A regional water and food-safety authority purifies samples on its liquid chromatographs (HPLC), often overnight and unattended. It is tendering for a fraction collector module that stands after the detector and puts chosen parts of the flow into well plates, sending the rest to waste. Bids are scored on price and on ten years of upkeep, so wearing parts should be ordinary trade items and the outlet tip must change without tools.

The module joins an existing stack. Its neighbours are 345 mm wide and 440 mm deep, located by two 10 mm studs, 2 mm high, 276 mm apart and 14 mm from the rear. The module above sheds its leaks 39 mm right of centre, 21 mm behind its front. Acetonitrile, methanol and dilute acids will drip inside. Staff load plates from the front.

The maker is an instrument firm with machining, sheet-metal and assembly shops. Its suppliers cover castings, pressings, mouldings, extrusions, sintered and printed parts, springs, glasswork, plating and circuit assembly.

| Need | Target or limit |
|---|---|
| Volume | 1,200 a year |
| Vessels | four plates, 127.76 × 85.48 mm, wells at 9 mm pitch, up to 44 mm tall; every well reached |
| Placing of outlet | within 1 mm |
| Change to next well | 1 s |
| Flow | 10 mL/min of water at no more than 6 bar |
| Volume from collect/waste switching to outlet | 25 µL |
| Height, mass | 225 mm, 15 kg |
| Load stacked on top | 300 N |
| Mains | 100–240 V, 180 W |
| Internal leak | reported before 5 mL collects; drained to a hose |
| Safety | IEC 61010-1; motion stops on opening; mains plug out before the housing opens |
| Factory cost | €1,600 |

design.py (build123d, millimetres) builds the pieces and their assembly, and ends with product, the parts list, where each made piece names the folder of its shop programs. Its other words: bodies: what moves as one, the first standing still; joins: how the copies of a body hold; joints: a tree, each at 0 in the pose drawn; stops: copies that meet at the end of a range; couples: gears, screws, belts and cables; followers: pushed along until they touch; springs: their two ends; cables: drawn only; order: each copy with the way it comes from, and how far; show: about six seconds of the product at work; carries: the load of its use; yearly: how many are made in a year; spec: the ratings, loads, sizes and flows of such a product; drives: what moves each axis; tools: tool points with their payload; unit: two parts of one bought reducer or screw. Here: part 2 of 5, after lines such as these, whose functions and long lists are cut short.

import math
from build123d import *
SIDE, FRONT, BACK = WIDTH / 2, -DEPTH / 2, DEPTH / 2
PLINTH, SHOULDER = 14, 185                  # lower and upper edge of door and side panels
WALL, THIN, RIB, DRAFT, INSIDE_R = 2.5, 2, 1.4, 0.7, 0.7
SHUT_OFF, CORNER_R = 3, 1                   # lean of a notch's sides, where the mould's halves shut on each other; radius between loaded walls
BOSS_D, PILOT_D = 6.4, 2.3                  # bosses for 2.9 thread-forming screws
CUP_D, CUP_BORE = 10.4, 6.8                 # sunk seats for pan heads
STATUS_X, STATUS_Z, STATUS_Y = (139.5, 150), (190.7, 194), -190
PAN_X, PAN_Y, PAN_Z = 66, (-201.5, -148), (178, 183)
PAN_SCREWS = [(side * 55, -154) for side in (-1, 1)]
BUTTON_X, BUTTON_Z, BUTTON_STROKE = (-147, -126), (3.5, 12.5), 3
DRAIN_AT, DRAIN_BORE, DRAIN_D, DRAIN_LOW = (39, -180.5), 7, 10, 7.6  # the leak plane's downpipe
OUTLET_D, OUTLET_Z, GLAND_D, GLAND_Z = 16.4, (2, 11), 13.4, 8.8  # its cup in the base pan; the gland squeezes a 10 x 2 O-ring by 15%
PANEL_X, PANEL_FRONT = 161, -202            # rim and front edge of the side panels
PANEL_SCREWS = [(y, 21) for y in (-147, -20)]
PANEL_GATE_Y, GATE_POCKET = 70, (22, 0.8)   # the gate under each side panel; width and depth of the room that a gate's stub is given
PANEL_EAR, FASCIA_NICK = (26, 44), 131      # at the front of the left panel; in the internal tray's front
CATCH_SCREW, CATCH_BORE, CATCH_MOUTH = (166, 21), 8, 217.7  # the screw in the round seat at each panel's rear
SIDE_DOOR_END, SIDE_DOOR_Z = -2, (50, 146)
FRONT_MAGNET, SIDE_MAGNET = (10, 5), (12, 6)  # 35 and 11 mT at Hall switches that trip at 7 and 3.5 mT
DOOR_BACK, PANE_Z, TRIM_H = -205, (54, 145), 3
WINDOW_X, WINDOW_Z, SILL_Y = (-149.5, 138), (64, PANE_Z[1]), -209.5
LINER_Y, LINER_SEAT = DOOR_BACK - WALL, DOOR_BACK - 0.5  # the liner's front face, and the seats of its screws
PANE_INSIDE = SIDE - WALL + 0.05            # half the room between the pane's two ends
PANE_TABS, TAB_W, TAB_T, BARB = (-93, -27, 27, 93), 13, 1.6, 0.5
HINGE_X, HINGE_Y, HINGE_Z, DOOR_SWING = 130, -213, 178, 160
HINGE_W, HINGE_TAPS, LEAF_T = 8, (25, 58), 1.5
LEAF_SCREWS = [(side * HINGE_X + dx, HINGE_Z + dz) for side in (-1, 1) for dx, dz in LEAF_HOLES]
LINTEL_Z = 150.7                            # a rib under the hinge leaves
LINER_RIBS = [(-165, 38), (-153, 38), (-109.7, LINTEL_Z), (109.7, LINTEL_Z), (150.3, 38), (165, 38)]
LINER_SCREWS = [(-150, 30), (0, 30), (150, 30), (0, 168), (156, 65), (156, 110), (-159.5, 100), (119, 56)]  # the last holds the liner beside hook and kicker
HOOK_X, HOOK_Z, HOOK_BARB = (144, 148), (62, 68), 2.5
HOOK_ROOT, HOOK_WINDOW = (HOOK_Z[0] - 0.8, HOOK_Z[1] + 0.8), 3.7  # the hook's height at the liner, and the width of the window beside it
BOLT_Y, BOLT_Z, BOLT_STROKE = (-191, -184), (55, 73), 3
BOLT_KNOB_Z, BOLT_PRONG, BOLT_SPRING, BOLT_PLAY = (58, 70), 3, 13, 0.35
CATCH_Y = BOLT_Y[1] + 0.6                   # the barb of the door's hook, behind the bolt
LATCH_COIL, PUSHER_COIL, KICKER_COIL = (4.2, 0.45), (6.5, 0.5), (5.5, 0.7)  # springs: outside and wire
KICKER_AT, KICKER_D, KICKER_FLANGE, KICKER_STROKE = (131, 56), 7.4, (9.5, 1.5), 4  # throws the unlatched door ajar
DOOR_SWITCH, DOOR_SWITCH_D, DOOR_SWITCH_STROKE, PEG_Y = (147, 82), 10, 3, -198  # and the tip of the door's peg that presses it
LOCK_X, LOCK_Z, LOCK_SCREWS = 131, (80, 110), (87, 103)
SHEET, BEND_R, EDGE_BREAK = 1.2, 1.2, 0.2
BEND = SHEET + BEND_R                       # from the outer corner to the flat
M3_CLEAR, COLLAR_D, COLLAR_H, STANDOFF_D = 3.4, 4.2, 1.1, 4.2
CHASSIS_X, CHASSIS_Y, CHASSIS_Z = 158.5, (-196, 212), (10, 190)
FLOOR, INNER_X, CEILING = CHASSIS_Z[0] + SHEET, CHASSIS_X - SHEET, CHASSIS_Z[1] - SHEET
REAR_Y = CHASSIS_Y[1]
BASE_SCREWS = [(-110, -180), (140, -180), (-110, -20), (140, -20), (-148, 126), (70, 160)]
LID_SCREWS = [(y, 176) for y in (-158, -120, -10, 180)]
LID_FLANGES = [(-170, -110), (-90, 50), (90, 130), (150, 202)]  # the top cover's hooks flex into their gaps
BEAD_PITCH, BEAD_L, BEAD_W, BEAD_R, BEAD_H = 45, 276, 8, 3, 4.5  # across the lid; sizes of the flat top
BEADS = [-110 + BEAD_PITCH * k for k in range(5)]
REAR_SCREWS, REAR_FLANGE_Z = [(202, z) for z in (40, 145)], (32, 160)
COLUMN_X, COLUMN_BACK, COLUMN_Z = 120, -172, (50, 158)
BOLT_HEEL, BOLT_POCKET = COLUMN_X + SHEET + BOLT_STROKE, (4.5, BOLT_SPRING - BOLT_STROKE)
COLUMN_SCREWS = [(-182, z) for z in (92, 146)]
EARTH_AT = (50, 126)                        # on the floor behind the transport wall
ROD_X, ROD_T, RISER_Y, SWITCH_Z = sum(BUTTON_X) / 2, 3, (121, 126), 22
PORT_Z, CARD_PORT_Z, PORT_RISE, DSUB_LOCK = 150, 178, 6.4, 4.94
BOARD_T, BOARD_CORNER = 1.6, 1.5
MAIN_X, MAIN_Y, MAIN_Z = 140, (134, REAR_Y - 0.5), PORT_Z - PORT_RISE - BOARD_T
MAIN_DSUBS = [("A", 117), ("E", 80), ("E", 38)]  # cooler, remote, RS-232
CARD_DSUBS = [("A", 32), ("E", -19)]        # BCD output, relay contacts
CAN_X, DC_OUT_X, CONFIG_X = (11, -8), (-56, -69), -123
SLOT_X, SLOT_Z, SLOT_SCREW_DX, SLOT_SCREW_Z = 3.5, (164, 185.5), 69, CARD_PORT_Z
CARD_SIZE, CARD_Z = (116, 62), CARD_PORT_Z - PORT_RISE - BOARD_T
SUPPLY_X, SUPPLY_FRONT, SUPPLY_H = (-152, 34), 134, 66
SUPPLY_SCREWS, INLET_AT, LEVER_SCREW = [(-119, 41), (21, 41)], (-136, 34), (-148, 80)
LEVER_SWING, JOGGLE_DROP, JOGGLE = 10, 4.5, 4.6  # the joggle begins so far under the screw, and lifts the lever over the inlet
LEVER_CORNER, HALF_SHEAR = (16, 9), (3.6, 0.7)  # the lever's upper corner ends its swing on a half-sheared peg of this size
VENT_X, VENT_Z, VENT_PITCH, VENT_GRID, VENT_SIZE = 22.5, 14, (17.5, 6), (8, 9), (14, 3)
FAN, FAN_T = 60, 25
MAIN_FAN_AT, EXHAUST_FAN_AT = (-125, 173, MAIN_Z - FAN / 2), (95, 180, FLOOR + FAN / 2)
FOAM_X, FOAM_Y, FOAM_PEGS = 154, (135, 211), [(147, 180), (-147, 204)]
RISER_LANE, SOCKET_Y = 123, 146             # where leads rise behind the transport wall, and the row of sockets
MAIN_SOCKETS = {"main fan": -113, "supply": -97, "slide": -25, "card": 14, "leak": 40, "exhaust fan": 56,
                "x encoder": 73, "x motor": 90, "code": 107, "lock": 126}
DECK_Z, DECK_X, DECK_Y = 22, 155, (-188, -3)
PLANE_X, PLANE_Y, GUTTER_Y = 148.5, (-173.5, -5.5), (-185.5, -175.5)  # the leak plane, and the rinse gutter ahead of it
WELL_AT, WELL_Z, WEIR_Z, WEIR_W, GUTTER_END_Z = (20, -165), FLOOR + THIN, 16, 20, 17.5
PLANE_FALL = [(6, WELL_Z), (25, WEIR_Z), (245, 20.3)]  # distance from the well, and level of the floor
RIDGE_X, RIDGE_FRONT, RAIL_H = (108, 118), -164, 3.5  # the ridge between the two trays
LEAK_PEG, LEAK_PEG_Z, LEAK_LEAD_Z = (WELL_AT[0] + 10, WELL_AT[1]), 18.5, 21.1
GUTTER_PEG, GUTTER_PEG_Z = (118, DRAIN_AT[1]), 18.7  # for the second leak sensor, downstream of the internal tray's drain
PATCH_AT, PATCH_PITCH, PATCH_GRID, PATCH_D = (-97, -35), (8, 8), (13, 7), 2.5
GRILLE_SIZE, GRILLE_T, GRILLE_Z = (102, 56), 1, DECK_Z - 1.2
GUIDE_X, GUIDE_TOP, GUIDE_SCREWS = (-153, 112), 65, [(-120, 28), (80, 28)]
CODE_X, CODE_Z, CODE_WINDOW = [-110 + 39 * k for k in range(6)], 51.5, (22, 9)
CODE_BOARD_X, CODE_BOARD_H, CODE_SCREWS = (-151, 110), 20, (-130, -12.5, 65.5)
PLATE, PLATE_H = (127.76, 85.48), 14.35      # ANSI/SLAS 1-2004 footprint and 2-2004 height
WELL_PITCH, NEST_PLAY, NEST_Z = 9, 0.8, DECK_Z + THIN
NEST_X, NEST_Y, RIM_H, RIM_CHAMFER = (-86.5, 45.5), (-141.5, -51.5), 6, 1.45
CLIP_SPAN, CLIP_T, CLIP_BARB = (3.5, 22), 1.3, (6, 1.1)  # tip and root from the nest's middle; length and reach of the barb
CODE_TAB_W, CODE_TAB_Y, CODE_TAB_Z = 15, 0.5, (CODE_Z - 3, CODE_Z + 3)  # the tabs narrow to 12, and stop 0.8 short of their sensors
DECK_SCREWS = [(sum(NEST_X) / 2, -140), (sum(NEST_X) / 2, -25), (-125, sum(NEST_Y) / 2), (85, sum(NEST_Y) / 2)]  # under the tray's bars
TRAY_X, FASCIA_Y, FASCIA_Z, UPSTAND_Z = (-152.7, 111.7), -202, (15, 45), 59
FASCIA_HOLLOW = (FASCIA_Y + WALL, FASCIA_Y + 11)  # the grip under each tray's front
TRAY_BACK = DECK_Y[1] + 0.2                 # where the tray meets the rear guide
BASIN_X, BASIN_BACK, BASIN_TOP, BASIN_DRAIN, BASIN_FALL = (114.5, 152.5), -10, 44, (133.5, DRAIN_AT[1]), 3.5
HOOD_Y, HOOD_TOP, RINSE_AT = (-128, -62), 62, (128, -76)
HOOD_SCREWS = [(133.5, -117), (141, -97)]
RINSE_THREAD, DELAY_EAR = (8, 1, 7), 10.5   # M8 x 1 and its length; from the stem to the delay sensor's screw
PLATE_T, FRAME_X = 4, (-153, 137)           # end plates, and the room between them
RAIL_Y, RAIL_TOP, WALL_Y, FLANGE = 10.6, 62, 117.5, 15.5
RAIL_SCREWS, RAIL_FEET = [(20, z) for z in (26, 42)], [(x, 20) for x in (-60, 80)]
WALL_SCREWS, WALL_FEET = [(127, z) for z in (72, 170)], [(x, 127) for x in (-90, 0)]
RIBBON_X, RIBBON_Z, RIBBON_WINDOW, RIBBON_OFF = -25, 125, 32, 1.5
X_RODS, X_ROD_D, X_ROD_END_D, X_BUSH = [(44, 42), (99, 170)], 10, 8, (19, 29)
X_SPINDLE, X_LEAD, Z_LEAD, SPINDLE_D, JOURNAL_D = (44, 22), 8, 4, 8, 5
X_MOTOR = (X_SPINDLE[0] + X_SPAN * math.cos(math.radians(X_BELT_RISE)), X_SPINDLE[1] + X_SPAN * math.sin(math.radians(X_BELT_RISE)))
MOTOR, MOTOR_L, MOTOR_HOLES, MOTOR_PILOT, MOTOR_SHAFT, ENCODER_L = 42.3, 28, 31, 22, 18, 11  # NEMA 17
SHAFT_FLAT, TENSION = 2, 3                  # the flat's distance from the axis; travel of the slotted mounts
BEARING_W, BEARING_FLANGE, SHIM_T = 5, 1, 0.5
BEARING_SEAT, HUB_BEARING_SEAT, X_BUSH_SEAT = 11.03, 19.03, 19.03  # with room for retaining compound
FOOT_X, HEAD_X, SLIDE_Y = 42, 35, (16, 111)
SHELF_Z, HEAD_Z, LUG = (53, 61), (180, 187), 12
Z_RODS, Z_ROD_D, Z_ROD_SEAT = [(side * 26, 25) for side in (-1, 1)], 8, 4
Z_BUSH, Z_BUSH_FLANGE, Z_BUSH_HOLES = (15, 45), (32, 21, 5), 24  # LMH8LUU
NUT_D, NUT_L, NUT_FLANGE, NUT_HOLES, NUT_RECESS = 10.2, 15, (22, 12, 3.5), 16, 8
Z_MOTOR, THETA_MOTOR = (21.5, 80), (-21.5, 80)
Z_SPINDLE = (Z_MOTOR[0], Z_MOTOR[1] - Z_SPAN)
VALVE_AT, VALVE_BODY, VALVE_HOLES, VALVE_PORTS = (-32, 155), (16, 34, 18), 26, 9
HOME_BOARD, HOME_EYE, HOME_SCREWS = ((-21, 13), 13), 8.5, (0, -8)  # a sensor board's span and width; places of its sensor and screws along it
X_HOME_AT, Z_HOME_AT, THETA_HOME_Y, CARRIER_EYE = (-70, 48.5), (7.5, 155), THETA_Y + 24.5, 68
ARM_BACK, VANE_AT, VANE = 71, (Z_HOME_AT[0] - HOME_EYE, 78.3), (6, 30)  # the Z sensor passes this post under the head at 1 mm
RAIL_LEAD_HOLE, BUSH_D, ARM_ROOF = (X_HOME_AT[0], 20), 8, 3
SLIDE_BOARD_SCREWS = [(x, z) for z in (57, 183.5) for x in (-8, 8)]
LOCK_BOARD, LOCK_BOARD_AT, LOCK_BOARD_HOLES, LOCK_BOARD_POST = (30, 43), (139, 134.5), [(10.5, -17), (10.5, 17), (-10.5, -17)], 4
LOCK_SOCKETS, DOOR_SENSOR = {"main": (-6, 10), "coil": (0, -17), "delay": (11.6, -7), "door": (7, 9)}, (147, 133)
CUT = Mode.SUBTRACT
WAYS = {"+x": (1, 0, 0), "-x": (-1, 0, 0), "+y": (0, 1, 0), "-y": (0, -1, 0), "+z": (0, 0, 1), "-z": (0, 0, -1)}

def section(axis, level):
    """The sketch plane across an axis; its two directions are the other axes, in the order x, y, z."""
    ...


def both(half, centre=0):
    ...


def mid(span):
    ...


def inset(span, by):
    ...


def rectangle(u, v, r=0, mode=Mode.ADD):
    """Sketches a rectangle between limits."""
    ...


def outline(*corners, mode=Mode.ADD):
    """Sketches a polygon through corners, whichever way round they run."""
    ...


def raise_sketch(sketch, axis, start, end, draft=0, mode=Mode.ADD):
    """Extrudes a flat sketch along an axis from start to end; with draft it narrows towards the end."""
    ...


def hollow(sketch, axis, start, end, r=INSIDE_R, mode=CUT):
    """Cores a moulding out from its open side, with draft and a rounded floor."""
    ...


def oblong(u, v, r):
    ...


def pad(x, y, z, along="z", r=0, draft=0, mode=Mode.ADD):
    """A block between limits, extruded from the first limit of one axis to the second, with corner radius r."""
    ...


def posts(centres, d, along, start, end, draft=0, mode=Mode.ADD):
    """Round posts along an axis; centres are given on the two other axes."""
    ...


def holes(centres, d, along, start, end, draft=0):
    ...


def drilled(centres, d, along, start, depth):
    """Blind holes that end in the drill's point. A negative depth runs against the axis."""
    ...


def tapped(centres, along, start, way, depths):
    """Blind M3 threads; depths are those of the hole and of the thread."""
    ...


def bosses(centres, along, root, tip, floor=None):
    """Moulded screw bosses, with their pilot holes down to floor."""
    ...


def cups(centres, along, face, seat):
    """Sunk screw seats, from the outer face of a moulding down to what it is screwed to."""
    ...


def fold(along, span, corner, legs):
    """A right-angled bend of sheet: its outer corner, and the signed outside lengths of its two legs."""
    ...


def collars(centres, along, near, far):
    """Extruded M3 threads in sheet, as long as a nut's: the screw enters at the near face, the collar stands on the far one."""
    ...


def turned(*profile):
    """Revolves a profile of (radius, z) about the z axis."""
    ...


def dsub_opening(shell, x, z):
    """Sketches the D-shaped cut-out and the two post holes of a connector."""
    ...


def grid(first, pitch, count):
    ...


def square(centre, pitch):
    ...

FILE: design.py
def make_door_liner():
    """Closes the door from behind and carries the hook."""
    face, catch = LINER_Y, CATCH_Y
    with BuildPart() as liner:
        with BuildSketch(mode=Mode.PRIVATE) as plan:
            rectangle(both(SIDE - 2 * WALL - 0.3), (PLINTH + WALL + GATE_POCKET[1], SHOULDER - WALL - 0.3), 2)  # its gate's stub stands free below
            rectangle(WINDOW_X, WINDOW_Z, 4, CUT)
            rectangle((HOOK_X[0] - HOOK_WINDOW, HOOK_X[0]), HOOK_ROOT, mode=CUT)
            for side in (-1, 1):
                rectangle(both(HINGE_W / 2 + 0.5, side * HINGE_X), (HINGE_Z - 20, SHOULDER + 3), 2.5, CUT)
            with Locations(*LEAF_SCREWS, *LINER_SCREWS):
                Circle(M3_CLEAR / 2, mode=CUT)
        raise_sketch(plan.sketch, "y", face, DOOR_BACK)
        holes(LEAF_SCREWS + LINER_SCREWS, BOSS_D, "y", DOOR_BACK, LINER_SEAT)
        for z in (24, 40):
            pad(both(105), (face, face - 4), both(RIB / 2, z), "y", draft=DRAFT)
        for x, low in LINER_RIBS:  # stiffen the stiles beside the window, and frame the hinge leaves
            pad(both(0.8, x), (face, face - 6), (low, HINGE_Z + 3), "y", draft=DRAFT)
        pad(both(LINER_RIBS[-1][0]), (face, face - 6), both(0.8, LINTEL_Z), "y", draft=DRAFT)
        pad((105, LINER_RIBS[-1][0]), (face, face - 6), both(0.8, KICKER_AT[1] - 7), "y", draft=DRAFT)  # takes the pull of the hook to the screws
        for x in (*both(2.8, -HINGE_X), *both(2.8, HINGE_X)):  # gussets between the halves of each leaf
            pad(both(0.8, x), (face, face - 5), (LINTEL_Z, HINGE_Z - 20.3), "y", draft=DRAFT)
        for x in both(HINGE_X):  # a raised frame round each hinge's slot
            with BuildSketch(mode=Mode.PRIVATE) as frame:
                rectangle(both(HINGE_W / 2 + 3.5, x), (LINTEL_Z - 3, HINGE_Z), 2)
                rectangle(both(HINGE_W / 2 + 1.9, x), (LINTEL_Z - 1.4, SHOULDER), 1, CUT)
            raise_sketch(frame.sketch, "y", DOOR_BACK, DOOR_BACK + 3.5, DRAFT)
        d, long = FRONT_MAGNET  # its seat
        posts([DOOR_SENSOR], d + 3, "y", DOOR_BACK, DOOR_BACK + long, DRAFT)
        holes([DOOR_SENSOR], d + 0.2, "y", DOOR_BACK + long, DOOR_BACK, 0.5)
        posts([KICKER_AT], KICKER_D + 4, "y", DOOR_BACK, CHASSIS_Y[0] - 3, DRAFT)  # the kicker's guide
        holes([KICKER_AT], KICKER_D + 0.45, "y", CHASSIS_Y[0], face, 0.5)
        for u, v in ((3, RIB / 2), (RIB / 2, 3)):  # the peg that presses the door switch
            pad(both(u, DOOR_SWITCH[0]), (DOOR_BACK, PEG_Y), both(v, DOOR_SWITCH[1]), "y", draft=DRAFT)
        for x in (*NEST_X, mid(BASIN_X)):  # keep the trays home while the door is shut
            pad(both(RIB / 2, x), (DOOR_BACK, FASCIA_Y - 0.5), both(5, 32), "y")
        for side in (-1, 1):  # close against the side panels
            pad(both(1, side * 165), (DOOR_BACK, PANEL_FRONT), both(5, 34), "y")
        with BuildPart(mode=Mode.PRIVATE) as hook:
            with BuildSketch(mode=Mode.PRIVATE) as barbed:
                outline((HOOK_X[0], DOOR_BACK), (HOOK_X[1], DOOR_BACK), (HOOK_X[1] - 0.4, catch + 6), (HOOK_X[0] + 1, catch + 6),
                        (HOOK_X[0] - HOOK_BARB, catch + 0.5), (HOOK_X[0] - HOOK_BARB, catch), (HOOK_X[0] - 0.25, catch))
            raise_sketch(barbed.sketch, "z", *HOOK_ROOT)
            pad(inset(HOOK_X, -10), (DOOR_BACK, catch + 6), HOOK_ROOT, "y", draft=SHUT_OFF, mode=Mode.INTERSECT)
        add(hook.part)
    return liner.part


def make_pane():
    """The tinted pane; it wraps round both ends of the door and snaps in by its tabs."""
    z, sunk = inset(PANE_Z, 0.1), FRONT + WALL
    with BuildPart() as pane:
        pad(both(SIDE), (DOOR_BACK, FRONT), z, "y", draft=DRAFT)
        fillet(pane.faces().sort_by(Axis.Y)[0].edges().filter_by(Axis.Z), 1.2)
        hollow(oblong(both(PANE_INSIDE), inset(PANE_Z, -2), 0), "y", DOOR_BACK, sunk, CORNER_R)
        with BuildSketch(mode=Mode.PRIVATE) as tabs:
            for edge, side in zip(inset(z, 0.2), (1, -1)):
                outline((sunk, edge), (SILL_Y, edge - side * 0.1), (SILL_Y, edge - side * (BARB + 0.3)), (SILL_Y + 1.8, edge + side * 0.3),
                        (SILL_Y + 1.8, edge + side * (TAB_T - 0.2)), (sunk, edge + side * TAB_T))
        for x in PANE_TABS:
            with BuildPart(mode=Mode.PRIVATE) as pair:
                raise_sketch(tabs.sketch, "x", *both(TAB_W / 2, x))
                pad(both(TAB_W / 2, x), (sunk, DOOR_BACK), inset(PANE_Z, -3), "y", draft=SHUT_OFF, mode=Mode.INTERSECT)
            add(pair.part)
    return pane.part


def make_trim_strip():
    with BuildPart() as trim:
        with BuildSketch() as plan:
            rectangle(both(SIDE), (FRONT, DOOR_BACK))
            fillet(plan.vertices().group_by(Axis.Y)[0], 1.2)
            rectangle(both(SIDE - WALL), (FRONT + WALL, DOOR_BACK + 1), mode=CUT)
        extrude(amount=TRIM_H)
    return trim.part


def make_latch_bolt():
    """Slides across the lock column; its end is the release button in the right panel. Origin: its front face on the module's x axis."""
    heel, z = BOLT_HEEL, BOLT_Z
    with BuildPart() as bolt:
        with BuildSketch(mode=Mode.PRIVATE) as face:
            rectangle((heel, INNER_X), z)
            rectangle((INNER_X, SIDE), BOLT_KNOB_Z)
            rectangle((COLUMN_X - 1, heel), (z[0], z[0] + BOLT_PRONG))
            rectangle((COLUMN_X - 1, heel), (z[1] - BOLT_PRONG, z[1]))
            rectangle((HOOK_X[0] - 0.45, HOOK_X[1] + BOLT_STROKE + 1), (HOOK_Z[0] - 4, HOOK_Z[1] + 1.7), 1.5, CUT)
            rectangle(both(2.5, LOCK_X), both(3.5, z[1]), 1.5, CUT)
        raise_sketch(face.sketch, "y", 0, BOLT_Y[1] - BOLT_Y[0])
        drilled([((BOLT_Y[1] - BOLT_Y[0]) / 2, mid(z))], BOLT_POCKET[0], "x", heel, BOLT_POCKET[1])
    return bolt.part


def coil(outer, wire, length):
    with BuildPart() as spring:
        turned((outer / 2 - wire, 0), (outer / 2, 0), (outer / 2, length), (outer / 2 - wire, length))
    return spring.part


def make_latch_spring():
    return coil(*LATCH_COIL, BOLT_SPRING)


KICKER_HEEL = LINER_Y - KICKER_STROKE - KICKER_FLANGE[1]
KICKER_L, KICKER_BORE, KICKER_SEAT = CHASSIS_Y[0] - KICKER_HEEL, KICKER_COIL[0] + 0.2, FRONT + 2 * WALL
KICKER_SPRING = CHASSIS_Y[0] - 1.5 - KICKER_SEAT
KICKER_PROFILE = [(KICKER_BORE / 2, 0), (KICKER_FLANGE[0] / 2, 0), (KICKER_FLANGE[0] / 2, KICKER_FLANGE[1]), (KICKER_D / 2, KICKER_FLANGE[1]),
                  (KICKER_D / 2, KICKER_L - 0.8), (KICKER_D / 2 - 0.8, KICKER_L), (0, KICKER_L), (0, KICKER_L - 1.5), (KICKER_BORE / 2, KICKER_L - 1.5)]


def make_kicker_pin():
    """Bears on the lock column with 18 N, and with 12 N at the end of its stroke."""
    with BuildPart() as pin:
        turned(*KICKER_PROFILE)
    return pin.part


def make_kicker_spring():
    return coil(*KICKER_COIL, KICKER_SPRING)


# ================================================================ sheet metal
def make_chassis():
    top, low = CEILING - BEND_R, CHASSIS_Z[0]
    with BuildPart() as chassis:
        for side in (-1, 1):
            wall = side * CHASSIS_X, side * INNER_X
            fold("y", CHASSIS_Y, (wall[0], low), (-side * CHASSIS_X, top - low))
            collars(PANEL_SCREWS + LID_SCREWS + REAR_SCREWS, "x", *wall)
            pad(wall, (REAR_Y - BEND, REAR_Y), inset(REAR_FLANGE_Z, -1), mode=CUT)  # room for the rear panel's bend
        left, right, floor = (-CHASSIS_X, -INNER_X), (INNER_X, CHASSIS_X), (low, FLOOR)
        pad(left, (CHASSIS_Y[0], SIDE_DOOR_END), SIDE_DOOR_Z, mode=CUT)
        with BuildSketch(mode=Mode.PRIVATE) as intake:
            with Locations(*grid((MAIN_FAN_AT[1] - VENT_PITCH[0], 92), VENT_PITCH, (3, 8))):
                SlotOverall(*VENT_SIZE)
        raise_sketch(intake.sketch, "x", *left, mode=CUT)
        pad(right, inset(BOLT_Y, -2 * BOLT_PLAY), inset(BOLT_KNOB_Z, -2 * BOLT_PLAY), mode=CUT)
        holes(square(X_MOTOR, MOTOR_HOLES), 8, "x", *right)  # for the key that sets the X belt
        holes(COLUMN_SCREWS, M3_CLEAR, "x", *right)
        pad(inset(BUTTON_X, -2), (CHASSIS_Y[0], CHASSIS_Y[0] + 10), floor, mode=CUT)
        pad(both(3, ROD_X), (RISER_Y[0] - 0.8, RISER_Y[1] + BUTTON_STROKE + 0.8), floor, mode=CUT)
        holes(BASE_SCREWS, M3_CLEAR, "z", *floor)
        holes([DRAIN_AT], OUTLET_D + 0.6, "z", *floor)
        collars(DECK_SCREWS + RAIL_FEET + WALL_FEET + [EARTH_AT], "z", FLOOR, low)
    return chassis.part


def make_rear_panel(edge_break=EDGE_BREAK):
    """Hands reach its outer face, whose cut edges are broken."""
    outer, face = CHASSIS_X + SHEET, (REAR_Y, REAR_Y + SHEET)
    with BuildPart() as panel:
        pad(both(outer - BEND), face, CHASSIS_Z)
        for side in (-1, 1):
            fold("z", REAR_FLANGE_Z, (side * outer, face[1]), (-side * 10, -18))
            pad((0, side * (CATCH_SCREW[0] + 3.6)), face, both(3.8, CATCH_SCREW[1]))  # the side panel is screwed to this ear
            holes(REAR_SCREWS, M3_CLEAR, "x", side * outer, side * CHASSIS_X)
        with BuildSketch(mode=Mode.PRIVATE) as openings:
            field = [spot for spot in grid((VENT_X, VENT_Z), VENT_PITCH, VENT_GRID) if math.dist(spot, SUPPLY_SCREWS[1]) > VENT_PITCH[1]]
            outer_rows = grid((VENT_X - VENT_PITCH[0], 73.5), (VENT_PITCH[0], 46), (3, 2))
            inner_rows = grid((VENT_X - VENT_PITCH[0], 79), (2 * VENT_PITCH[0], 35), (2, 2))
            with Locations(*field, *outer_rows, *inner_rows):
                SlotOverall(*VENT_SIZE)
            with Locations(*[(x, PORT_Z) for x in (-25, -20, 56.5, 61.5)], (-120.5, 22)):
                SlotOverall(*VENT_SIZE, rotation=90)
            for shell, x in MAIN_DSUBS:
                dsub_opening(shell, x, PORT_Z)
            for x in CAN_X:
                rectangle(both(8.3, x), both(7.2, PORT_Z + 0.4))
            for x in DC_OUT_X:
                rectangle(both(5.3, x), both(5.3, PORT_Z - 1.4))
            rectangle(both(12, CONFIG_X), both(4.5, PORT_Z - 2))
            with Locations((CONFIG_X, PORT_Z - 10)):
                SlotOverall(7, 2.5)
            rectangle(both(CARD_SIZE[0] / 2 + 4, SLOT_X), SLOT_Z)
            rectangle(both(10.5, INLET_AT[0]), both(14.5, INLET_AT[1]))
            for x, z in ((142, 166), (-144, 164)):
                rectangle(both(6.5, x), both(3.2, z))
            rectangle(both(3.5, 147.5), both(3.5, 70))
            with Locations(*SUPPLY_SCREWS):
                Circle(M3_CLEAR / 2)
        raise_sketch(openings.sketch, "y", *face, mode=CUT)
        if edge_break:
            outside = panel.faces().sort_by(Axis.Y)[-1]
            chamfer(outside.edges().filter_by(lambda e: not (abs(abs(e.center().X) - outer + BEND) < 0.01 and e.length > 100)), edge_break)
        for side in (-1, 1):
            collars([(SLOT_X + side * SLOT_SCREW_DX, SLOT_SCREW_Z), (side * CATCH_SCREW[0], CATCH_SCREW[1])], "y", face[1], face[0])
        collars([LEVER_SCREW], "y", face[1], face[0])
        d, high = HALF_SHEAR
        peg = [tuple(Vector(LEVER_SCREW) + Vector(LEVER_CORNER[0] - 2.3, LEVER_CORNER[1] + d / 2).rotate(Axis.Z, LEVER_SWING))[:2]]
        posts(peg, d, "y", face[1], face[1] + high)
        holes(peg, d - 0.02, "y", face[0], face[0] + high)
    return panel.part


def make_inner_cover():
    """The metal lid."""
    outer, top, plate, front = CHASSIS_X + SHEET, CHASSIS_Z[1], (CEILING, CHASSIS_Z[1]), CHASSIS_Y[0] + 0.6
    with BuildPart() as lid:
        pad(both(outer - BEND), (front, REAR_Y - 0.5), plate)
        pad(both(PAN_X), (front, -160), plate, mode=CUT)
        for side in (-1, 1):
            for span in LID_FLANGES:  # they stiffen the lid against the open door
                fold("y", span, (side * outer, top), (-side * 10, -20))
            holes(LID_SCREWS, M3_CLEAR, "x", side * outer, side * CHASSIS_X)
            fold("x", (side * (PAN_X + 4), side * (HINGE_X - 12)), (front - BEND, top), (10, -20))
            holes([(side * HINGE_X, HINGE_Y + dy) for dy in HINGE_TAPS], M3_CLEAR, "z", *plate)
        for y in BEADS:
            for level, mode in ((top, Mode.ADD), (CEILING, CUT)):
                pad(both(BEAD_L / 2 + BEAD_H), both(BEAD_W / 2 + BEAD_H, y), (level, level + BEAD_H), r=BEAD_R + BEAD_H, draft=45, mode=mode)
        holes(PAN_SCREWS, M3_CLEAR, "z", *plate)
        pad(inset(STATUS_X, -1), both(2.5, STATUS_Y), plate, mode=CUT)
    return lid.part


def make_lock_column():
    """The right front post; it guides the latch bolt and carries the safety lock and its board."""
    face, depth = (CHASSIS_Y[0], CHASSIS_Y[0] + SHEET), COLUMN_BACK - CHASSIS_Y[0]
    slot = inset(BOLT_Y, -BOLT_PLAY)
    with BuildPart() as column:
        fold("z", COLUMN_Z, (COLUMN_X, face[0]), (20, depth))
        fold("z", COLUMN_Z, (INNER_X, face[0]), (-20, depth))
        pad((HOOK_X[0] - HOOK_BARB - 1, HOOK_X[1] + 1), face, (HOOK_Z[0] - 6, HOOK_Z[1] + 1.5), mode=CUT)
        pad((INNER_X - SHEET, INNER_X), slot, inset(BOLT_Z, -BOLT_PLAY), mode=CUT)
        for z in inset(BOLT_Z, BOLT_PRONG / 2):
            pad((COLUMN_X, COLUMN_X + SHEET), slot, both(BOLT_PRONG / 2 + BOLT_PLAY, z), mode=CUT)
        holes([(LOCK_X, z) for z in LOCK_SCREWS], M3_CLEAR, "y", *face)
        holes([(LOCK_BOARD_AT[0] - u, LOCK_BOARD_AT[1] + v) for u, v in LOCK_BOARD_HOLES], STANDOFF_D, "y", *face)
        holes([DOOR_SENSOR], 12, "y", *face)
        holes([DOOR_SWITCH], DOOR_SWITCH_D, "y", *face)
        pad((COLUMN_X, COLUMN_X + SHEET), (face[0] + 4.5, COLUMN_BACK), both(7, LOCK_BOARD_AT[1] + LOCK_SOCKETS["delay"][1]), mode=CUT)  # the delay sensor is unplugged here
        collars(COLUMN_SCREWS, "x", INNER_X, INNER_X - SHEET)
    return column.part


def slot_plate_seams():
    """The edges of the seats round the thumb screws, and of the lip along the lower edge."""
    with BuildLine() as seams:
        for side in (-1, 1):
            edge, centre = SLOT_X + side * (SLOT_SCREW_DX + 6), SLOT_X + side * SLOT_SCREW_DX
            top, low = both(7, SLOT_SCREW_Z)
            Line((edge, top), (centre, top))
            RadiusArc((centre, top), (centre - side * 7, SLOT_SCREW_Z), side * 7)
            RadiusArc((centre - side * 7, SLOT_SCREW_Z), (centre, low), side * 7)
            Line((centre, low), (edge, low))
        Line(*[(x, SLOT_Z[0] - 1) for x in both(CARD_SIZE[0] / 2 + 7, SLOT_X)])
    return Wire.combine(seams.edges())


def make_slot_plate():
    """Face of the contact card. Origin: its outer face, the plate lying flat."""
    with BuildPart() as plate:
        with BuildSketch():
            rectangle(both(SLOT_SCREW_DX + 6.5, SLOT_X), inset(SLOT_Z, -3), 2)
            with Locations(*[(SLOT_X + side * SLOT_SCREW_DX, SLOT_SCREW_Z) for side in (-1, 1)]):
                Circle(M3_CLEAR / 2, mode=CUT)
        extrude(amount=SHEET)
        with BuildSketch(mode=Mode.PRIVATE) as openings:
            for shell, x in CARD_DSUBS:
                dsub_opening(shell, x, CARD_PORT_Z)
        raise_sketch(openings.sketch, "z", 0, SHEET, mode=CUT)
        with BuildSketch():
            trace(slot_plate_seams(), 0.2)
        extrude(amount=0.3, mode=CUT)
    return plate.part


JOGGLE_FLAT = (JOGGLE - (2 * BEND_R + SHEET) * (1 - math.cos(math.pi / 4))) / math.sin(math.pi / 4)  # between its two bends of 45 degrees
JOGGLE_RUN = (2 * BEND_R + SHEET) * math.sin(math.pi / 4) + JOGGLE_FLAT * math.cos(math.pi / 4)


def lever_plan(stretch=0):
    """The lever seen from the front; in the flat, what lies under the joggle is longer by stretch."""
    nose, level = -CATCH_SCREW[0] - 2.5 - LEVER_SCREW[0], CATCH_SCREW[1] + 0.5 - LEVER_SCREW[1]
    under = [(LEVER_CORNER[0], -29), (-0.5, -29), (-0.5, level - 2.5), (nose, level - 2.5), (nose, level + 2.5), (-11.5, level + 2.5), (-11.5, -48), (-5, -28)]
    with BuildSketch(mode=Mode.PRIVATE) as plan:
        outline((-5, LEVER_CORNER[1]), LEVER_CORNER, *[(u, v - stretch) for u, v in under])
        fillet(plan.vertices(), 2.2)
        Circle(M3_CLEAR / 2, mode=CUT)
    return plan.sketch


def make_safety_lever():
    """Its nose covers the left panel's rear screw, and the panel covers the lid's screws. It swings clear only across the mains inlet, but still yields about 4 degrees with the plug in; that has yet to be cured. Origin: its screw."""
    knee = math.tan(math.pi / 8)
    upper, lower = -JOGGLE_DROP - BEND_R * knee, -JOGGLE_DROP - JOGGLE_RUN + BEND * knee
    with BuildPart() as lever:
        with BuildSketch(mode=Mode.PRIVATE) as side:
            inside, outside = [(upper, 0), (lower - SHEET * knee, SHEET - JOGGLE)], [(upper - SHEET * knee, SHEET), (lower, -JOGGLE)]
            outline((10, 0), inside[0], outside[1], (-70, -JOGGLE), (-70, SHEET - JOGGLE), inside[1], outside[0], (10, SHEET))
            for corners, r in ((inside, BEND_R), (outside, BEND)):
                fillet([side.vertices().sort_by_distance((*corner, 0))[0] for corner in corners], r)
        raise_sketch(side.sketch, "x", -25, 20)
        raise_sketch(lever_plan(), "z", -JOGGLE, SHEET, mode=Mode.INTERSECT)
    return lever.part


# ================================================================ foam chassis of the rear bay
def make_lower_foam():
    """Bridges the supply, beds the fans and the main board, and leads the air from the left wall to the rear vents."""
    level = FLOOR + SUPPLY_H
    (mx, my, mz), (ex, ey, ez) = MAIN_FAN_AT, EXHAUST_FAN_AT
    with BuildPart() as foam:
        pad(both(FOAM_X), FOAM_Y, (level, MAIN_Z), r=5, draft=1)
        pad((SUPPLY_X[1] + 2, FOAM_X), FOAM_Y, (level, FLOOR), r=5, draft=1)
        pad((mx, mx + FAN_T), both(FAN / 2, my), (mz - FAN / 2, MAIN_Z), draft=-0.5, mode=CUT)
        pad((-FOAM_X - 5, ex + 35), both(25, my), (MAIN_Z, level + 9), r=3, draft=1, mode=CUT)
        pad((SUPPLY_X[1] + 12, ex - 8), (FOAM_Y[0] + 14, ey + 5), (MAIN_Z, level), r=3, draft=1, mode=CUT)
        pad((SUPPLY_X[1] + 12, ex - 8), (FOAM_Y[0] + 14, ey + 5), (FLOOR, level), r=3, draft=1, mode=CUT)
        pad(both(FAN / 2 - 3, ex), (ey - 10, FOAM_Y[1] + 5), (FLOOR, ez + FAN / 2 - 2), draft=1, mode=CUT)
        pad(both(FAN / 2, ex), (ey, ey + FAN_T), (ez + FAN / 2, FLOOR), draft=-0.5, mode=CUT)
        pad((FRAME_X[1] - 44, FOAM_X + 5), (FOAM_Y[0] - 5, X_MOTOR[0] + 31), (FLOOR, level), r=3, draft=1, mode=CUT)
        pad((FRAME_X[1] + 4, FOAM_X + 5), (FOAM_Y[0] - 5, SOCKET_Y + 2), (MAIN_Z, level), r=3, draft=1, mode=CUT)
        for name in ("main fan", "exhaust fan"):
            pad(both(4, MAIN_SOCKETS[name]), (FOAM_Y[0] - 5, my), (MAIN_Z, MAIN_Z - 10), draft=1, mode=CUT)
        holes(FOAM_PEGS, 6.3, "z", MAIN_Z, MAIN_Z - 8, 1)
    return foam.part


def foam_roofs(mode=CUT):
    """The room over the main board, and over the option slot."""
    low = MAIN_Z + BOARD_T
    pad(both(MAIN_X - 2), inset(FOAM_Y, -5), (low, low + 20), draft=SHUT_OFF, mode=mode)
    pad(both(CARD_SIZE[0] / 2 + 5, SLOT_X), inset(FOAM_Y, -5), (low, SLOT_Z[1]), draft=SHUT_OFF, mode=mode)


def make_upper_foam():
    """Holds the main board down by its ends and roofs the option slot."""
    low = MAIN_Z + BOARD_T
    with BuildPart() as foam:
        pad(both(FOAM_X), (SOCKET_Y + 8, FOAM_Y[1]), (low, CEILING), r=5, draft=1)
        posts(FOAM_PEGS, 6.2, "z", low, MAIN_Z - 6, 1)
        foam_roofs()
    return foam.part


# ================================================================ trays
PATCH_FIRST = [-pitch * (count - 1) / 2 for pitch, count in zip(PATCH_PITCH, PATCH_GRID)]
GRILLE_POSTS = grid((PATCH_AT[0] - 5 * PATCH_PITCH[0], PATCH_AT[1] - 2 * PATCH_PITCH[1]), (10 * PATCH_PITCH[0], 4 * PATCH_PITCH[1]), (2, 2))


def plane_level(spot):
    """Height of the leak plane's floor outside the well."""
    (near, low), (far, high) = PLANE_FALL[1:]
    return low + (high - low) * (math.dist(spot, WELL_AT) - near) / (far - near)

def wet_rooms(wall):
    """The leak plane's basin and the rinse gutter."""
    top, low = DECK_Z + 1, FLOOR - 1
    with BuildPart(mode=Mode.PRIVATE) as cone:
        turned((0, top), (0, WELL_Z - wall), *[(r, z - wall) for r, z in PLANE_FALL], (PLANE_FALL[-1][0], top))
    with BuildPart(mode=Mode.PRIVATE) as basin:
        with BuildSketch(mode=Mode.PRIVATE) as plan:
            rectangle(both(PLANE_X + wall), inset(PLANE_Y, -wall), 1 + wall)
            rectangle(inset(RIDGE_X, wall), (RIDGE_FRONT + wall, 10), 3 - wall, CUT)
        raise_sketch(plan.sketch, "z", top, low, DRAFT)
        add(Pos(*WELL_AT) * cone.part, mode=Mode.INTERSECT)
    with BuildPart(mode=Mode.PRIVATE) as gutter:
        pad(both(PLANE_X + wall), inset(GUTTER_Y, -wall), (top, low), r=1 + wall, draft=DRAFT)
        with BuildSketch(mode=Mode.PRIVATE) as fall:
            outline((-DECK_X, top), (-DECK_X, GUTTER_END_Z - wall), *[(x, WELL_Z - wall) for x in both(8, DRAIN_AT[0])], (DECK_X, GUTTER_END_Z - wall), (DECK_X, top))
        raise_sketch(fall.sketch, "y", *inset(GUTTER_Y, -5), mode=Mode.INTERSECT)
    return [basin.part, gutter.part]


def tray_rails():
    """Three rails with pointed noses and sloped tops, which lead the trays in from the front and from above."""
    top, back, land = DECK_Z + RAIL_H, DECK_Y[1] - 4, 0.3
    spans = (-DECK_X + 0.3, TRAY_X[0] - 0.25), (TRAY_X[1] + 0.25, BASIN_X[0] - 0.25), (BASIN_X[1] + 0.25, DECK_X - 0.3)
    crests = spans[0][0] + land, mid(spans[1]), spans[2][1] - land
    for (left, right), crest, nose in zip(spans, crests, (DECK_Y[0] + 3, RIDGE_FRONT + 1, DECK_Y[0] + 3)):
        with BuildPart(mode=Mode.PRIVATE) as rail:
            with BuildSketch(mode=Mode.PRIVATE) as plan:
                outline((left, back), (left, nose + 12), (crest - land, nose), (crest + land, nose), (right, nose + 12), (right, back))
            raise_sketch(plan.sketch, "z", DECK_Z, top)
            with BuildSketch(mode=Mode.PRIVATE) as end:
                outline((left, DECK_Z), (left, top - 2), (crest - land, top), (crest + land, top), (right, top - 2), (right, DECK_Z))
            raise_sketch(end.sketch, "y", nose, back, mode=Mode.INTERSECT)
        add(rail.part)


def make_tray_base():
    """The leak plane, with the rails for the trays. Its floor falls to the sensor's well, which holds 2 ml and is wiped dry with the tray out.
    More spills over the weir into the gutter, which also takes the rinse and empties through the downpipe."""
    under = DECK_Z - WALL
    with BuildPart(mode=Mode.PRIVATE) as underside:
        hollow(oblong(both(DECK_X - WALL), inset(DECK_Y, WALL), CORNER_R), "z", FLOOR, under, mode=Mode.ADD)
        for room in wet_rooms(THIN):
            with BuildPart(mode=Mode.PRIVATE) as tub:
                pad(both(SIDE), inset(DECK_Y, -10), (under, DECK_Z + 2))
                add(room)
                fillet(tub.edges(Select.NEW), INSIDE_R)
            add(tub.part, mode=CUT)
        rear = underside.faces().sort_by(Axis.Y)[-1]
        fillet(rear.edges().filter_by(lambda e: e.length > 20 and e.center().Z > FLOOR + 1), INSIDE_R)
    with BuildPart() as base:
        pad(both(DECK_X), DECK_Y, (FLOOR, DECK_Z), r=3, draft=DRAFT)
        add(underside.part, mode=CUT)
        for y in (-120, -60):
            pad(both(DECK_X - 1), both(RIB / 2, y), (under, FLOOR), draft=DRAFT)
        for room in wet_rooms(0):
            floor = room.faces().filter_by(lambda f: f.normal_at().Z < -0.5)
            add(room.fillet(INSIDE_R, [e for e in floor.edges() if floor.edges().count(e) == 1]), mode=CUT)
        pad(both(WEIR_W / 2, WELL_AT[0]), (GUTTER_Y[1] - 1, PLANE_Y[0] + 1), (DECK_Z, WEIR_Z), draft=DRAFT, mode=CUT)
        with BuildPart(mode=Mode.PRIVATE) as runner:  # under the plate tray's middle bar
            pad(both(RIB / 2 + 0.1, mid(NEST_X)), (DECK_SCREWS[0][1], PLANE_Y[1] + 1), (WEIR_Z, DECK_Z), draft=DRAFT)
            add(underside.part, mode=CUT)
        add(runner.part)
        for spot in DECK_SCREWS:  # chimneys keep the screws out of the wet
            for end in (DECK_Z, FLOOR):
                posts([spot], CUP_D, "z", plane_level(spot) - THIN / 2, end, DRAFT)
        holes(DECK_SCREWS, CUP_BORE, "z", DECK_Z, FLOOR + THIN, DRAFT)
        holes(DECK_SCREWS, M3_CLEAR, "z", FLOOR + THIN, FLOOR)
        for spot in GRILLE_POSTS:
            posts([spot], 4, "z", plane_level(spot) - THIN / 2, GRILLE_Z, DRAFT)
        posts(GRILLE_POSTS[::3], PATCH_D - 0.3, "z", GRILLE_Z, GRILLE_Z + GRILLE_T)
        posts([LEAK_PEG], 4.6, "z", WELL_Z, LEAK_PEG_Z, DRAFT)
        posts([LEAK_PEG], 3.2, "z", LEAK_PEG_Z, LEAK_PEG_Z + 2.5)
        posts([GUTTER_PEG], 4.6, "z", WELL_Z + THIN, GUTTER_PEG_Z, DRAFT)
        posts([GUTTER_PEG], 3.2, "z", GUTTER_PEG_Z, GUTTER_PEG_Z + 2)
        tray_rails()
        pad((PLANE_X - 1, DECK_X + 1), both(1.5, RIDGE_FRONT - 3), (DECK_Z + RAIL_H, LEAK_LEAD_Z - 0.8), draft=DRAFT, mode=CUT)  # for the sensor's lead
        posts([DRAIN_AT], DRAIN_D, "z", FLOOR + 1, DRAIN_LOW + 1)
        posts([DRAIN_AT], DRAIN_D, "z", DRAIN_LOW + 1, DRAIN_LOW, 25)
        holes([DRAIN_AT], DRAIN_BORE, "z", WELL_Z, DRAIN_LOW, DRAFT)
    return base.part


def make_grille():
    """Lies over the leak plane, and lifts out for wiping. Origin: its middle."""
    with BuildPart() as grille:
        with BuildSketch():
            RectangleRounded(*GRILLE_SIZE, 2)
            with Locations(*grid(PATCH_FIRST, PATCH_PITCH, PATCH_GRID)):
                Circle(PATCH_D / 2, mode=CUT)
        extrude(amount=GRILLE_T)
    return grille.part


def make_rear_guide():
    """Stops the tray; the six code sensors look through its windows."""
    face, rail = TRAY_BACK, RAIL_Y - SHEET
    with BuildPart() as guide:
        pad(GUIDE_X, (rail, face), (FLOOR, GUIDE_TOP), "y", draft=DRAFT)
        hollow(oblong(inset(GUIDE_X, -1.5), inset((FLOOR, GUIDE_TOP), THIN), 0), "y", rail, face + THIN, CORNER_R)
        for x in CODE_X:
            pad(both(CODE_WINDOW[0] / 2, x), (face, face + THIN), both(CODE_WINDOW[1] / 2, CODE_Z), "y", r=1, mode=CUT)
        cups(GUIDE_SCREWS, "y", face, rail)
    return guide.part


def fascia(x, upstand):
    """The hollow front of a tray, which is also its handle, and the upstand on it."""
    pad(x, (FASCIA_Y, FASCIA_Y + 13.5), FASCIA_Z, draft=DRAFT)
    hollow(oblong(inset(x, -1.5), FASCIA_HOLLOW, 0), "z", FASCIA_Z[0], FASCIA_Z[1] - WALL, CORNER_R)
    pad(inset(x, -1), (FASCIA_Y + 5, FASCIA_Y + 15), (FASCIA_Z[0], DECK_Z), mode=CUT)
    pad(inset(upstand, 0.5), (FASCIA_Y + 3.3, FASCIA_Y + 5.6), (FASCIA_Z[1], UPSTAND_Z), draft=DRAFT)


NEST = [size + NEST_PLAY for size in PLATE]
CLIPS = [(x, y + side * NEST[1] / 2, side) for x in NEST_X for y in NEST_Y for side in (-1, 1)]  # middle of a nest's long wall, and the way out of the nest
BARB_Z = NEST_Z + 3.2                       # the barb's tip; its underside clears the plate's 2.5 flange at 40 degrees


def nest_clip(x, wall, side):
    """A spring arm cut free from a nest's rim. The two of a nest hold a plate down with about 10 N.."""
    (tip, root), (long, reach), top = CLIP_SPAN, CLIP_BARB, NEST_Z + RIM_H - RIM_CHAMFER
    along, across = lambda *u: [x - side * v for v in u], lambda *u: [wall + side * v for v in u]
    pad(along(tip - 1.5, root), across(-reach - 0.4, CLIP_T + 2.5), (NEST_Z + RIM_H, DECK_Z), draft=DRAFT, mode=CUT)
    pad(along(tip, root + 1), across(-0.05, CLIP_T), (DECK_Z, top), draft=0.5)
    with BuildSketch(mode=Mode.PRIVATE) as barb:
        outline(*zip(across(0.3, 0, -reach, -reach, 0, 0.3), (BARB_Z - 0.95, BARB_Z - 0.95, BARB_Z, BARB_Z + 0.2, top, top)))
    raise_sketch(barb.sketch, "x", *along(tip + 0.2, tip + long))


def code_tab(x):
    """Cranked back into a window of the rear guide."""
    front, (low, top) = DECK_Y[1] - 0.1 - THIN, CODE_TAB_Z
    with BuildPart(mode=Mode.PRIVATE) as tab:
        with BuildSketch(mode=Mode.PRIVATE) as side:
            outline((front, NEST_Z), (CODE_TAB_Y, NEST_Z), (CODE_TAB_Y, low), (CODE_TAB_Y - 0.06, top), (CODE_TAB_Y - THIN + 0.1, top),
                    (CODE_TAB_Y - THIN, low + THIN), (front + 0.3, low + THIN))
        raise_sketch(side.sketch, "x", *both(CODE_TAB_W / 2, x))
        pad(both(CODE_TAB_W / 2, x), both(10, front), (DECK_Z, top), draft=SHUT_OFF, mode=Mode.INTERSECT)
    add(tab.part)
    with BuildSketch(mode=Mode.PRIVATE) as crank:
        outline((front + THIN, DECK_Z), (front + THIN + 0.25, low), (CODE_TAB_Y, low), (CODE_TAB_Y, DECK_Z))
    raise_sketch(crank.sketch, "x", *both(CODE_TAB_W / 2, x), mode=CUT)


def make_plate_tray():
    """Four open nests for well plates; the tabs at its rear are its code. The cut rear corners find the rails."""
    (left, right), back, rim = TRAY_X, TRAY_BACK, NEST_Z + RIM_H
    with BuildPart() as tray:
        with BuildSketch(mode=Mode.PRIVATE) as plan:
            outline((left, FASCIA_Y + 12), (right, FASCIA_Y + 12), (right, back - 4), (right - 3, back), (left + 3, back), (left, back - 4))
        raise_sketch(plan.sketch, "z", DECK_Z, rim, 0.5)
        hollow(oblong(inset(TRAY_X, -1.5), (FASCIA_Y, NEST_Y[0] - NEST[1] / 2 - 2.1), 0), "z", rim, NEST_Z)
        hollow(oblong(inset(TRAY_X, 4.5), (NEST_Y[1] + NEST[1] / 2 + 2.1, back + 3), CORNER_R), "z", rim, NEST_Z)
        fascia(TRAY_X, TRAY_X)
        level = lambda z: tray.edges().filter_by(Axis.X).filter_by(lambda e: e.length > NEST[0]).filter_by_position(Axis.Z, *both(0.1, z)).sort_by(Axis.Y)
        fillet(level(FASCIA_Z[1])[1:-1], CORNER_R)  # the upstand's root
        fillet(level(NEST_Z)[0], INSIDE_R)  # where the fascia hangs on the tray
        for x in NEST_X:
            for y in NEST_Y:
                nest = both(NEST[0] / 2, x), both(NEST[1] / 2, y)
                pad(*nest, (NEST_Z, rim), draft=-DRAFT, mode=CUT)
                pad(*nest, (rim - RIM_CHAMFER, rim), draft=-45, mode=CUT)
                pad(both(PLATE[0] / 2 - 3, x), both(PLATE[1] / 2 - 3, y), (DECK_Z, NEST_Z), r=4, mode=CUT)
        for clip in CLIPS:
            nest_clip(*clip)
        for x in CODE_X[3::2]:
            code_tab(x)
    return tray.part


def basin_wedge(level, inside, mode):
    """The fall of the internal tray's floor, from its rear to its drain."""
    with BuildSketch(mode=Mode.PRIVATE) as wedge:
        outline((BASIN_DRAIN[1] + 8, level), (BASIN_BACK - inside, level), (BASIN_BACK - inside - 0.1, level + BASIN_FALL))
    raise_sketch(wedge.sketch, "x", *inset(BASIN_X, inside), mode=mode)


def make_internal_tray():
    """Gathers the rinse and the drip from the top funnel, and drains them by a lip that sits in the gutter.
    With the plate tray out it is lifted off that lip, moved to the left past the lock column, and drawn forward."""
    y = (FASCIA_Y + 11.2, BASIN_BACK)
    with BuildPart() as basin:
        fascia(BASIN_X, (BASIN_X[0], BASIN_X[0] + 10))
        pad(both(0.7, FASCIA_NICK), (FASCIA_Y - 1, FASCIA_Y + 0.8), FASCIA_Z[::-1], draft=0.5, mode=CUT)
        pad(both(2, FASCIA_NICK), (FASCIA_Y - 2, FASCIA_Y + 1.6), (FASCIA_Z[1], FASCIA_Z[1] - 5), draft=12, mode=CUT)
        with BuildSketch(mode=Mode.PRIVATE) as plan:
            rectangle(BASIN_X, (y[0] + 1, y[1]))
            fillet(plan.vertices().group_by(Axis.Y)[-1], 1 + THIN)
        raise_sketch(plan.sketch, "z", DECK_Z, BASIN_TOP, DRAFT)
        pad(inset(BASIN_X, THIN), inset(y, THIN), (BASIN_TOP + 1, DECK_Z + THIN), r=1, draft=DRAFT, mode=CUT)
        basin_wedge(DECK_Z + THIN, THIN - 0.5, Mode.ADD)
        bosses(HOOD_SCREWS, "z", DECK_Z + THIN, BASIN_TOP, floor=BASIN_TOP - 9)
        basin_wedge(DECK_Z, THIN + 0.3, CUT)
        holes(HOOD_SCREWS, 3.2, "z", DECK_Z, BASIN_TOP - 11, DRAFT)
        posts([BASIN_DRAIN], 9, "z", DECK_Z, DECK_Z - 1.5)
        holes([BASIN_DRAIN], 6.5, "z", DECK_Z - 1.5, DECK_Z + THIN)
    return basin.part


DELAY_SCREW, DELAY_Z = (RINSE_AT[0], RINSE_AT[1] - DELAY_EAR), HOOD_TOP - RINSE_THREAD[2] - 1


def hood_notch(mode=CUT):
    """The way out for the delay sensor's lead."""
    pad(both(2.5, BASIN_X[0] + 7.3), both(4, HOOD_Y[0]), (BASIN_TOP, BASIN_TOP + 8), draft=SHUT_OFF, mode=mode)


def make_sensor_hood():
    """Carries the rinse funnel and keeps the light off the delay sensor."""
    x = inset(BASIN_X, 0.3)
    with BuildPart() as hood:
        pad(x, HOOD_Y, (BASIN_TOP, HOOD_TOP), r=3, draft=DRAFT)
        pad(inset(x, THIN), inset(HOOD_Y, THIN), (BASIN_TOP, HOOD_TOP - THIN), r=1, draft=DRAFT, mode=CUT)
        posts([RINSE_AT], 11.6, "z", HOOD_TOP - THIN, HOOD_TOP - RINSE_THREAD[2], DRAFT)
        holes([RINSE_AT], RINSE_THREAD[0], "z", HOOD_TOP, HOOD_TOP - RINSE_THREAD[2])
        bosses([DELAY_SCREW], "z", HOOD_TOP - THIN, DELAY_Z, floor=HOOD_TOP - 1)
        for side in (-1, 1):  # keep the delay sensor from turning
            pad(both(RIB / 2, RINSE_AT[0] + side * 7.9), (RINSE_AT[1] - 8, RINSE_AT[1] + 4), (HOOD_TOP - THIN, DELAY_Z - 3), draft=DRAFT)
        cups(HOOD_SCREWS, "z", HOOD_TOP, BASIN_TOP)
        hood_notch()
    return hood.part


RINSE_PROFILE = [(1, -20), (2.2, -20), (2.5, -19.5), (2.5, -RINSE_THREAD[2]), (3.4, -RINSE_THREAD[2]), (RINSE_THREAD[0] / 2, 0.6 - RINSE_THREAD[2]), (RINSE_THREAD[0] / 2, -2),
                 (3.25, -2), (3.25, 0), (7, 0), (7, 9.5), (6.5, 10), (5, 10), (5, 6), (1, 3.6)]


def make_rinse_funnel():
    """Screws into the hood by hand; its clear stem runs through the delay sensor. Origin: its seat on the hood."""
    with BuildPart() as funnel:
        turned(*RINSE_PROFILE)
    return funnel.part


# ================================================================ transport frame
def end_plate(motor):
    """Lies flat, its x along the module's y and its y along the module's z."""
    y, z = (RAIL_Y, WALL_Y + FLANGE), (FLOOR + 1.4, CEILING - 0.8)
    with BuildPart(mode=Mode.PRIVATE) as plate:
        with BuildSketch() as plan:
            rectangle(y, z)
            if motor:
                rectangle((y[1], X_MOTOR[0] + 23), (z[0], 61))
            fillet(plan.vertices(), 3)
            rectangle((28, 108), (72, 150), 8, CUT)
            if motor:
                with Locations(X_MOTOR):
                    SlotCenterToCenter(TENSION, MOTOR_PILOT + 0.5, mode=CUT)
                with Locations(*square(X_MOTOR, MOTOR_HOLES)):
                    SlotCenterToCenter(TENSION, M3_CLEAR, mode=CUT)
        extrude(amount=PLATE_T)
        holes(X_RODS, X_ROD_END_D, "z", 0, PLATE_T)
        holes([X_SPINDLE], BEARING_SEAT, "z", 0, PLATE_T)
        holes(RAIL_SCREWS + WALL_SCREWS, 3, "z", 0, PLATE_T)
    return plate.part


def make_left_end_plate():
    with BuildPart() as plate:
        add(end_plate(False))
    return plate.part


def make_right_end_plate():
    with BuildPart() as plate:
        add(end_plate(True))
    return plate.part


def make_transport_wall():
    """Back of the transport frame, and the wall between the wet bay and the electronics."""
    face = (WALL_Y, WALL_Y + SHEET)
    with BuildPart() as wall:
        pad(inset(FRAME_X, BEND), face, (FLOOR + BEND, CEILING - 1))
        for x, side in zip(FRAME_X, (1, -1)):
            fold("z", (64, 180), (x, WALL_Y), (side * 10, FLANGE))
            holes(WALL_SCREWS, M3_CLEAR, "x", x, x + side * SHEET)
        fold("x", (-120, 20), (WALL_Y, FLOOR), (FLANGE, 10))
        holes(WALL_FEET, M3_CLEAR, "z", FLOOR, FLOOR + SHEET)
        pad(both(RIBBON_WINDOW / 2, RIBBON_X), face, both(RIBBON_WINDOW / 2, RIBBON_Z), mode=CUT)
    return wall.part


def make_front_rail():
    """Front of the transport frame; it carries the tray code board and the rear guide, and the X home sensor behind."""
    face = (RAIL_Y - SHEET, RAIL_Y)
    with BuildPart() as rail:
        pad(inset(FRAME_X, BEND), face, (FLOOR + BEND, RAIL_TOP))
        for x, side in zip(FRAME_X, (1, -1)):
            fold("z", (19, 49), (x, face[0]), (side * 10, FLANGE + SHEET))
            holes(RAIL_SCREWS, M3_CLEAR, "x", x, x + side * SHEET)
        fold("x", (-120, 110), (face[0], FLOOR), (FLANGE + SHEET, 10))
        holes(RAIL_FEET, M3_CLEAR, "z", FLOOR, FLOOR + SHEET)
        holes([(x, CODE_Z) for x in CODE_SCREWS], STANDOFF_D, "y", *face)
        collars(GUIDE_SCREWS, "y", *face)
        collars([(X_HOME_AT[0], X_HOME_AT[1] + u) for u in HOME_SCREWS], "y", face[1], face[0])
        holes([RAIL_LEAD_HOLE], BUSH_D, "y", *face)
    return rail.part


# ================================================================ X slide and Z arm; x counts from the theta axis
SECTION_R, NUT_POCKET_H, NUT_BORE, M4_CLEAR = 0.8, 15, NUT_D + 0.1, 4.5
NUT_M3, CLIP_M3, BLIND_M3 = (9, 7), (8, 6), (10, 8)  # depths of blind holes, and of their threads
LUG_Y, LUG_LOW, HEAD_LOW = both(LUG, X_SPINDLE[0]), X_SPINDLE[1] - NUT_POCKET_H / 2, X_RODS[1][1] - LUG
FOOT_SECTION = [(SLIDE_Y[0], SHELF_Z[1]), (SLIDE_Y[0], SHELF_Z[0]), (LUG_Y[0], SHELF_Z[0]), (LUG_Y[0], LUG_LOW), (LUG_Y[1], LUG_LOW), (LUG_Y[1], SHELF_Z[0]),
                (SLIDE_Y[1], SHELF_Z[0]), (SLIDE_Y[1], SHELF_Z[1])]
HEAD_SECTION = [(SLIDE_Y[0], HEAD_Z[1]), (SLIDE_Y[0], HEAD_Z[0]), (X_RODS[1][0] - LUG, HEAD_Z[0]), (X_RODS[1][0] - LUG, HEAD_LOW), (SLIDE_Y[1], HEAD_LOW), (SLIDE_Y[1], HEAD_Z[1])]
X_NUT_SCREWS = [(X_SPINDLE[0] + side * NUT_HOLES / 2, X_SPINDLE[1]) for side in (-1, 1)]


def profile_along_x(corners, half_length):
    """A length of extruded section; its corners are given in y and z."""
    with BuildSketch(mode=Mode.PRIVATE) as profile:
        outline(*corners)
        fillet(profile.vertices(), SECTION_R)
    raise_sketch(profile.sketch, "x", *both(half_length))


def foot_way(side):
    """The way for the motor leads, at a rear corner of the shelf."""
    with BuildSketch(mode=Mode.PRIVATE) as plan:
        rectangle((side * 15, side * (FOOT_X + 5)), (103, SLIDE_Y[1] + 3), 3.5)
    return plan.sketch


def motor_slot(centre, width):
    """The Z motor slides in these slots to tension its belt."""
    with BuildSketch(mode=Mode.PRIVATE) as slot:
        with Locations(centre):
            SlotCenterToCenter(TENSION, width, rotation=90)
    return slot.sketch


def lead_in(centres, d, along, face, way):
    """Chamfers the mouths of bores."""
    for centre in centres:
        add(Solid.make_cone(d / 2 + 0.3, d / 2, 0.3, Plane(section(along, face).from_local_coords(centre), z_dir=Vector(WAYS["+" + along]) * way)), mode=CUT)


def make_slide_foot():
    """Rides on the lower X rod and carries the X nut, both slide motors and the Z rods."""
    low, top = SHELF_Z
    with BuildPart() as foot:
        profile_along_x(FOOT_SECTION, FOOT_X)
        holes(X_RODS[:1], X_BUSH_SEAT, "x", -FOOT_X, FOOT_X)
        holes([X_SPINDLE], NUT_BORE, "x", -FOOT_X, FOOT_X)
        for side in (-1, 1):
            lead_in(X_RODS[:1], X_BUSH_SEAT, "x", side * FOOT_X, -side)
            raise_sketch(foot_way(side), "z", top, low, mode=CUT)
        pad((-FOOT_X, NUT_RECESS - FOOT_X), LUG_Y, both(NUT_POCKET_H / 2, X_SPINDLE[1]), mode=CUT)
        tapped(X_NUT_SCREWS, "x", NUT_RECESS - FOOT_X, 1, NUT_M3)
        holes(Z_RODS, Z_ROD_D, "z", top, top - Z_ROD_SEAT)
        holes(Z_RODS, M4_CLEAR, "z", top, low)
        holes([Z_SPINDLE], BEARING_SEAT, "z", top, top - BEARING_W)
        lead_in(Z_RODS, Z_ROD_D, "z", top, -1)
        holes([THETA_MOTOR], MOTOR_PILOT + 0.05, "z", top, low)
        holes(square(THETA_MOTOR, MOTOR_HOLES), M3_CLEAR, "z", top, low)
        raise_sketch(motor_slot(Z_MOTOR, MOTOR_PILOT + 0.5), "z", top, low, mode=CUT)
        for centre in square(Z_MOTOR, MOTOR_HOLES):
            raise_sketch(motor_slot(centre, M3_CLEAR), "z", top, low, mode=CUT)
        tapped(SLIDE_BOARD_SCREWS[:2], "y", SLIDE_Y[1], -1, CLIP_M3)
    return foot.part


def make_slide_head():
    """Rides on the upper X rod and holds the tops of the Z rods, the Z spindle and the long pinion.
    It finds its height on the Z rods once both X rods are in their plates, and is then locked by two set screws."""
    low, top = HEAD_Z
    with BuildPart() as head:
        profile_along_x(HEAD_SECTION, HEAD_X)
        holes(X_RODS[1:], X_BUSH_SEAT, "x", -HEAD_X, HEAD_X)
        lead_in(X_RODS[1:], X_BUSH_SEAT, "x", HEAD_X, -1)
        holes([Z_SPINDLE, THETA_MOTOR], BEARING_SEAT, "z", low, top)
        holes(Z_RODS, Z_ROD_D, "z", low, top)
        lead_in(Z_RODS, Z_ROD_D, "z", low, 1)
        holes([(x, mid(HEAD_Z)) for x, _ in Z_RODS], 3, "y", SLIDE_Y[0], Z_RODS[0][1])
        holes([VANE_AT], 3, "z", low, top)
        tapped(SLIDE_BOARD_SCREWS[2:], "y", SLIDE_Y[1], -1, CLIP_M3)
    return head.part


Z_BUSH_SCREWS = [(x + side * Z_BUSH_HOLES / 2, y) for x, y in Z_RODS for side in (-1, 1)]
Z_NUT_SCREWS = [(Z_SPINDLE[0] + side * NUT_HOLES / 2, Z_SPINDLE[1]) for side in (-1, 1)]
VALVE_SCREWS = [(VALVE_AT[0] + side * VALVE_HOLES / 2, VALVE_AT[1]) for side in (-1, 1)]
IDLER, IDLER_AT = (10, 19, 7, 12.9), (3.8, 44.5)  # 63800ZZ: bore, outside, width, inner ring; here it takes up 1.8 of the belt's length
SHOE_HEX, SHOE_SEAT, SHOE_H, SHOE_OFFSET = 14, 7.5, 14.7, 2.5
SHOE_AT = (IDLER_AT[0], IDLER_AT[1] - SHOE_OFFSET)
Z_SENSOR_SCREWS = [(Z_HOME_AT[0] - u, Z_HOME_AT[1]) for u in HOME_SCREWS]
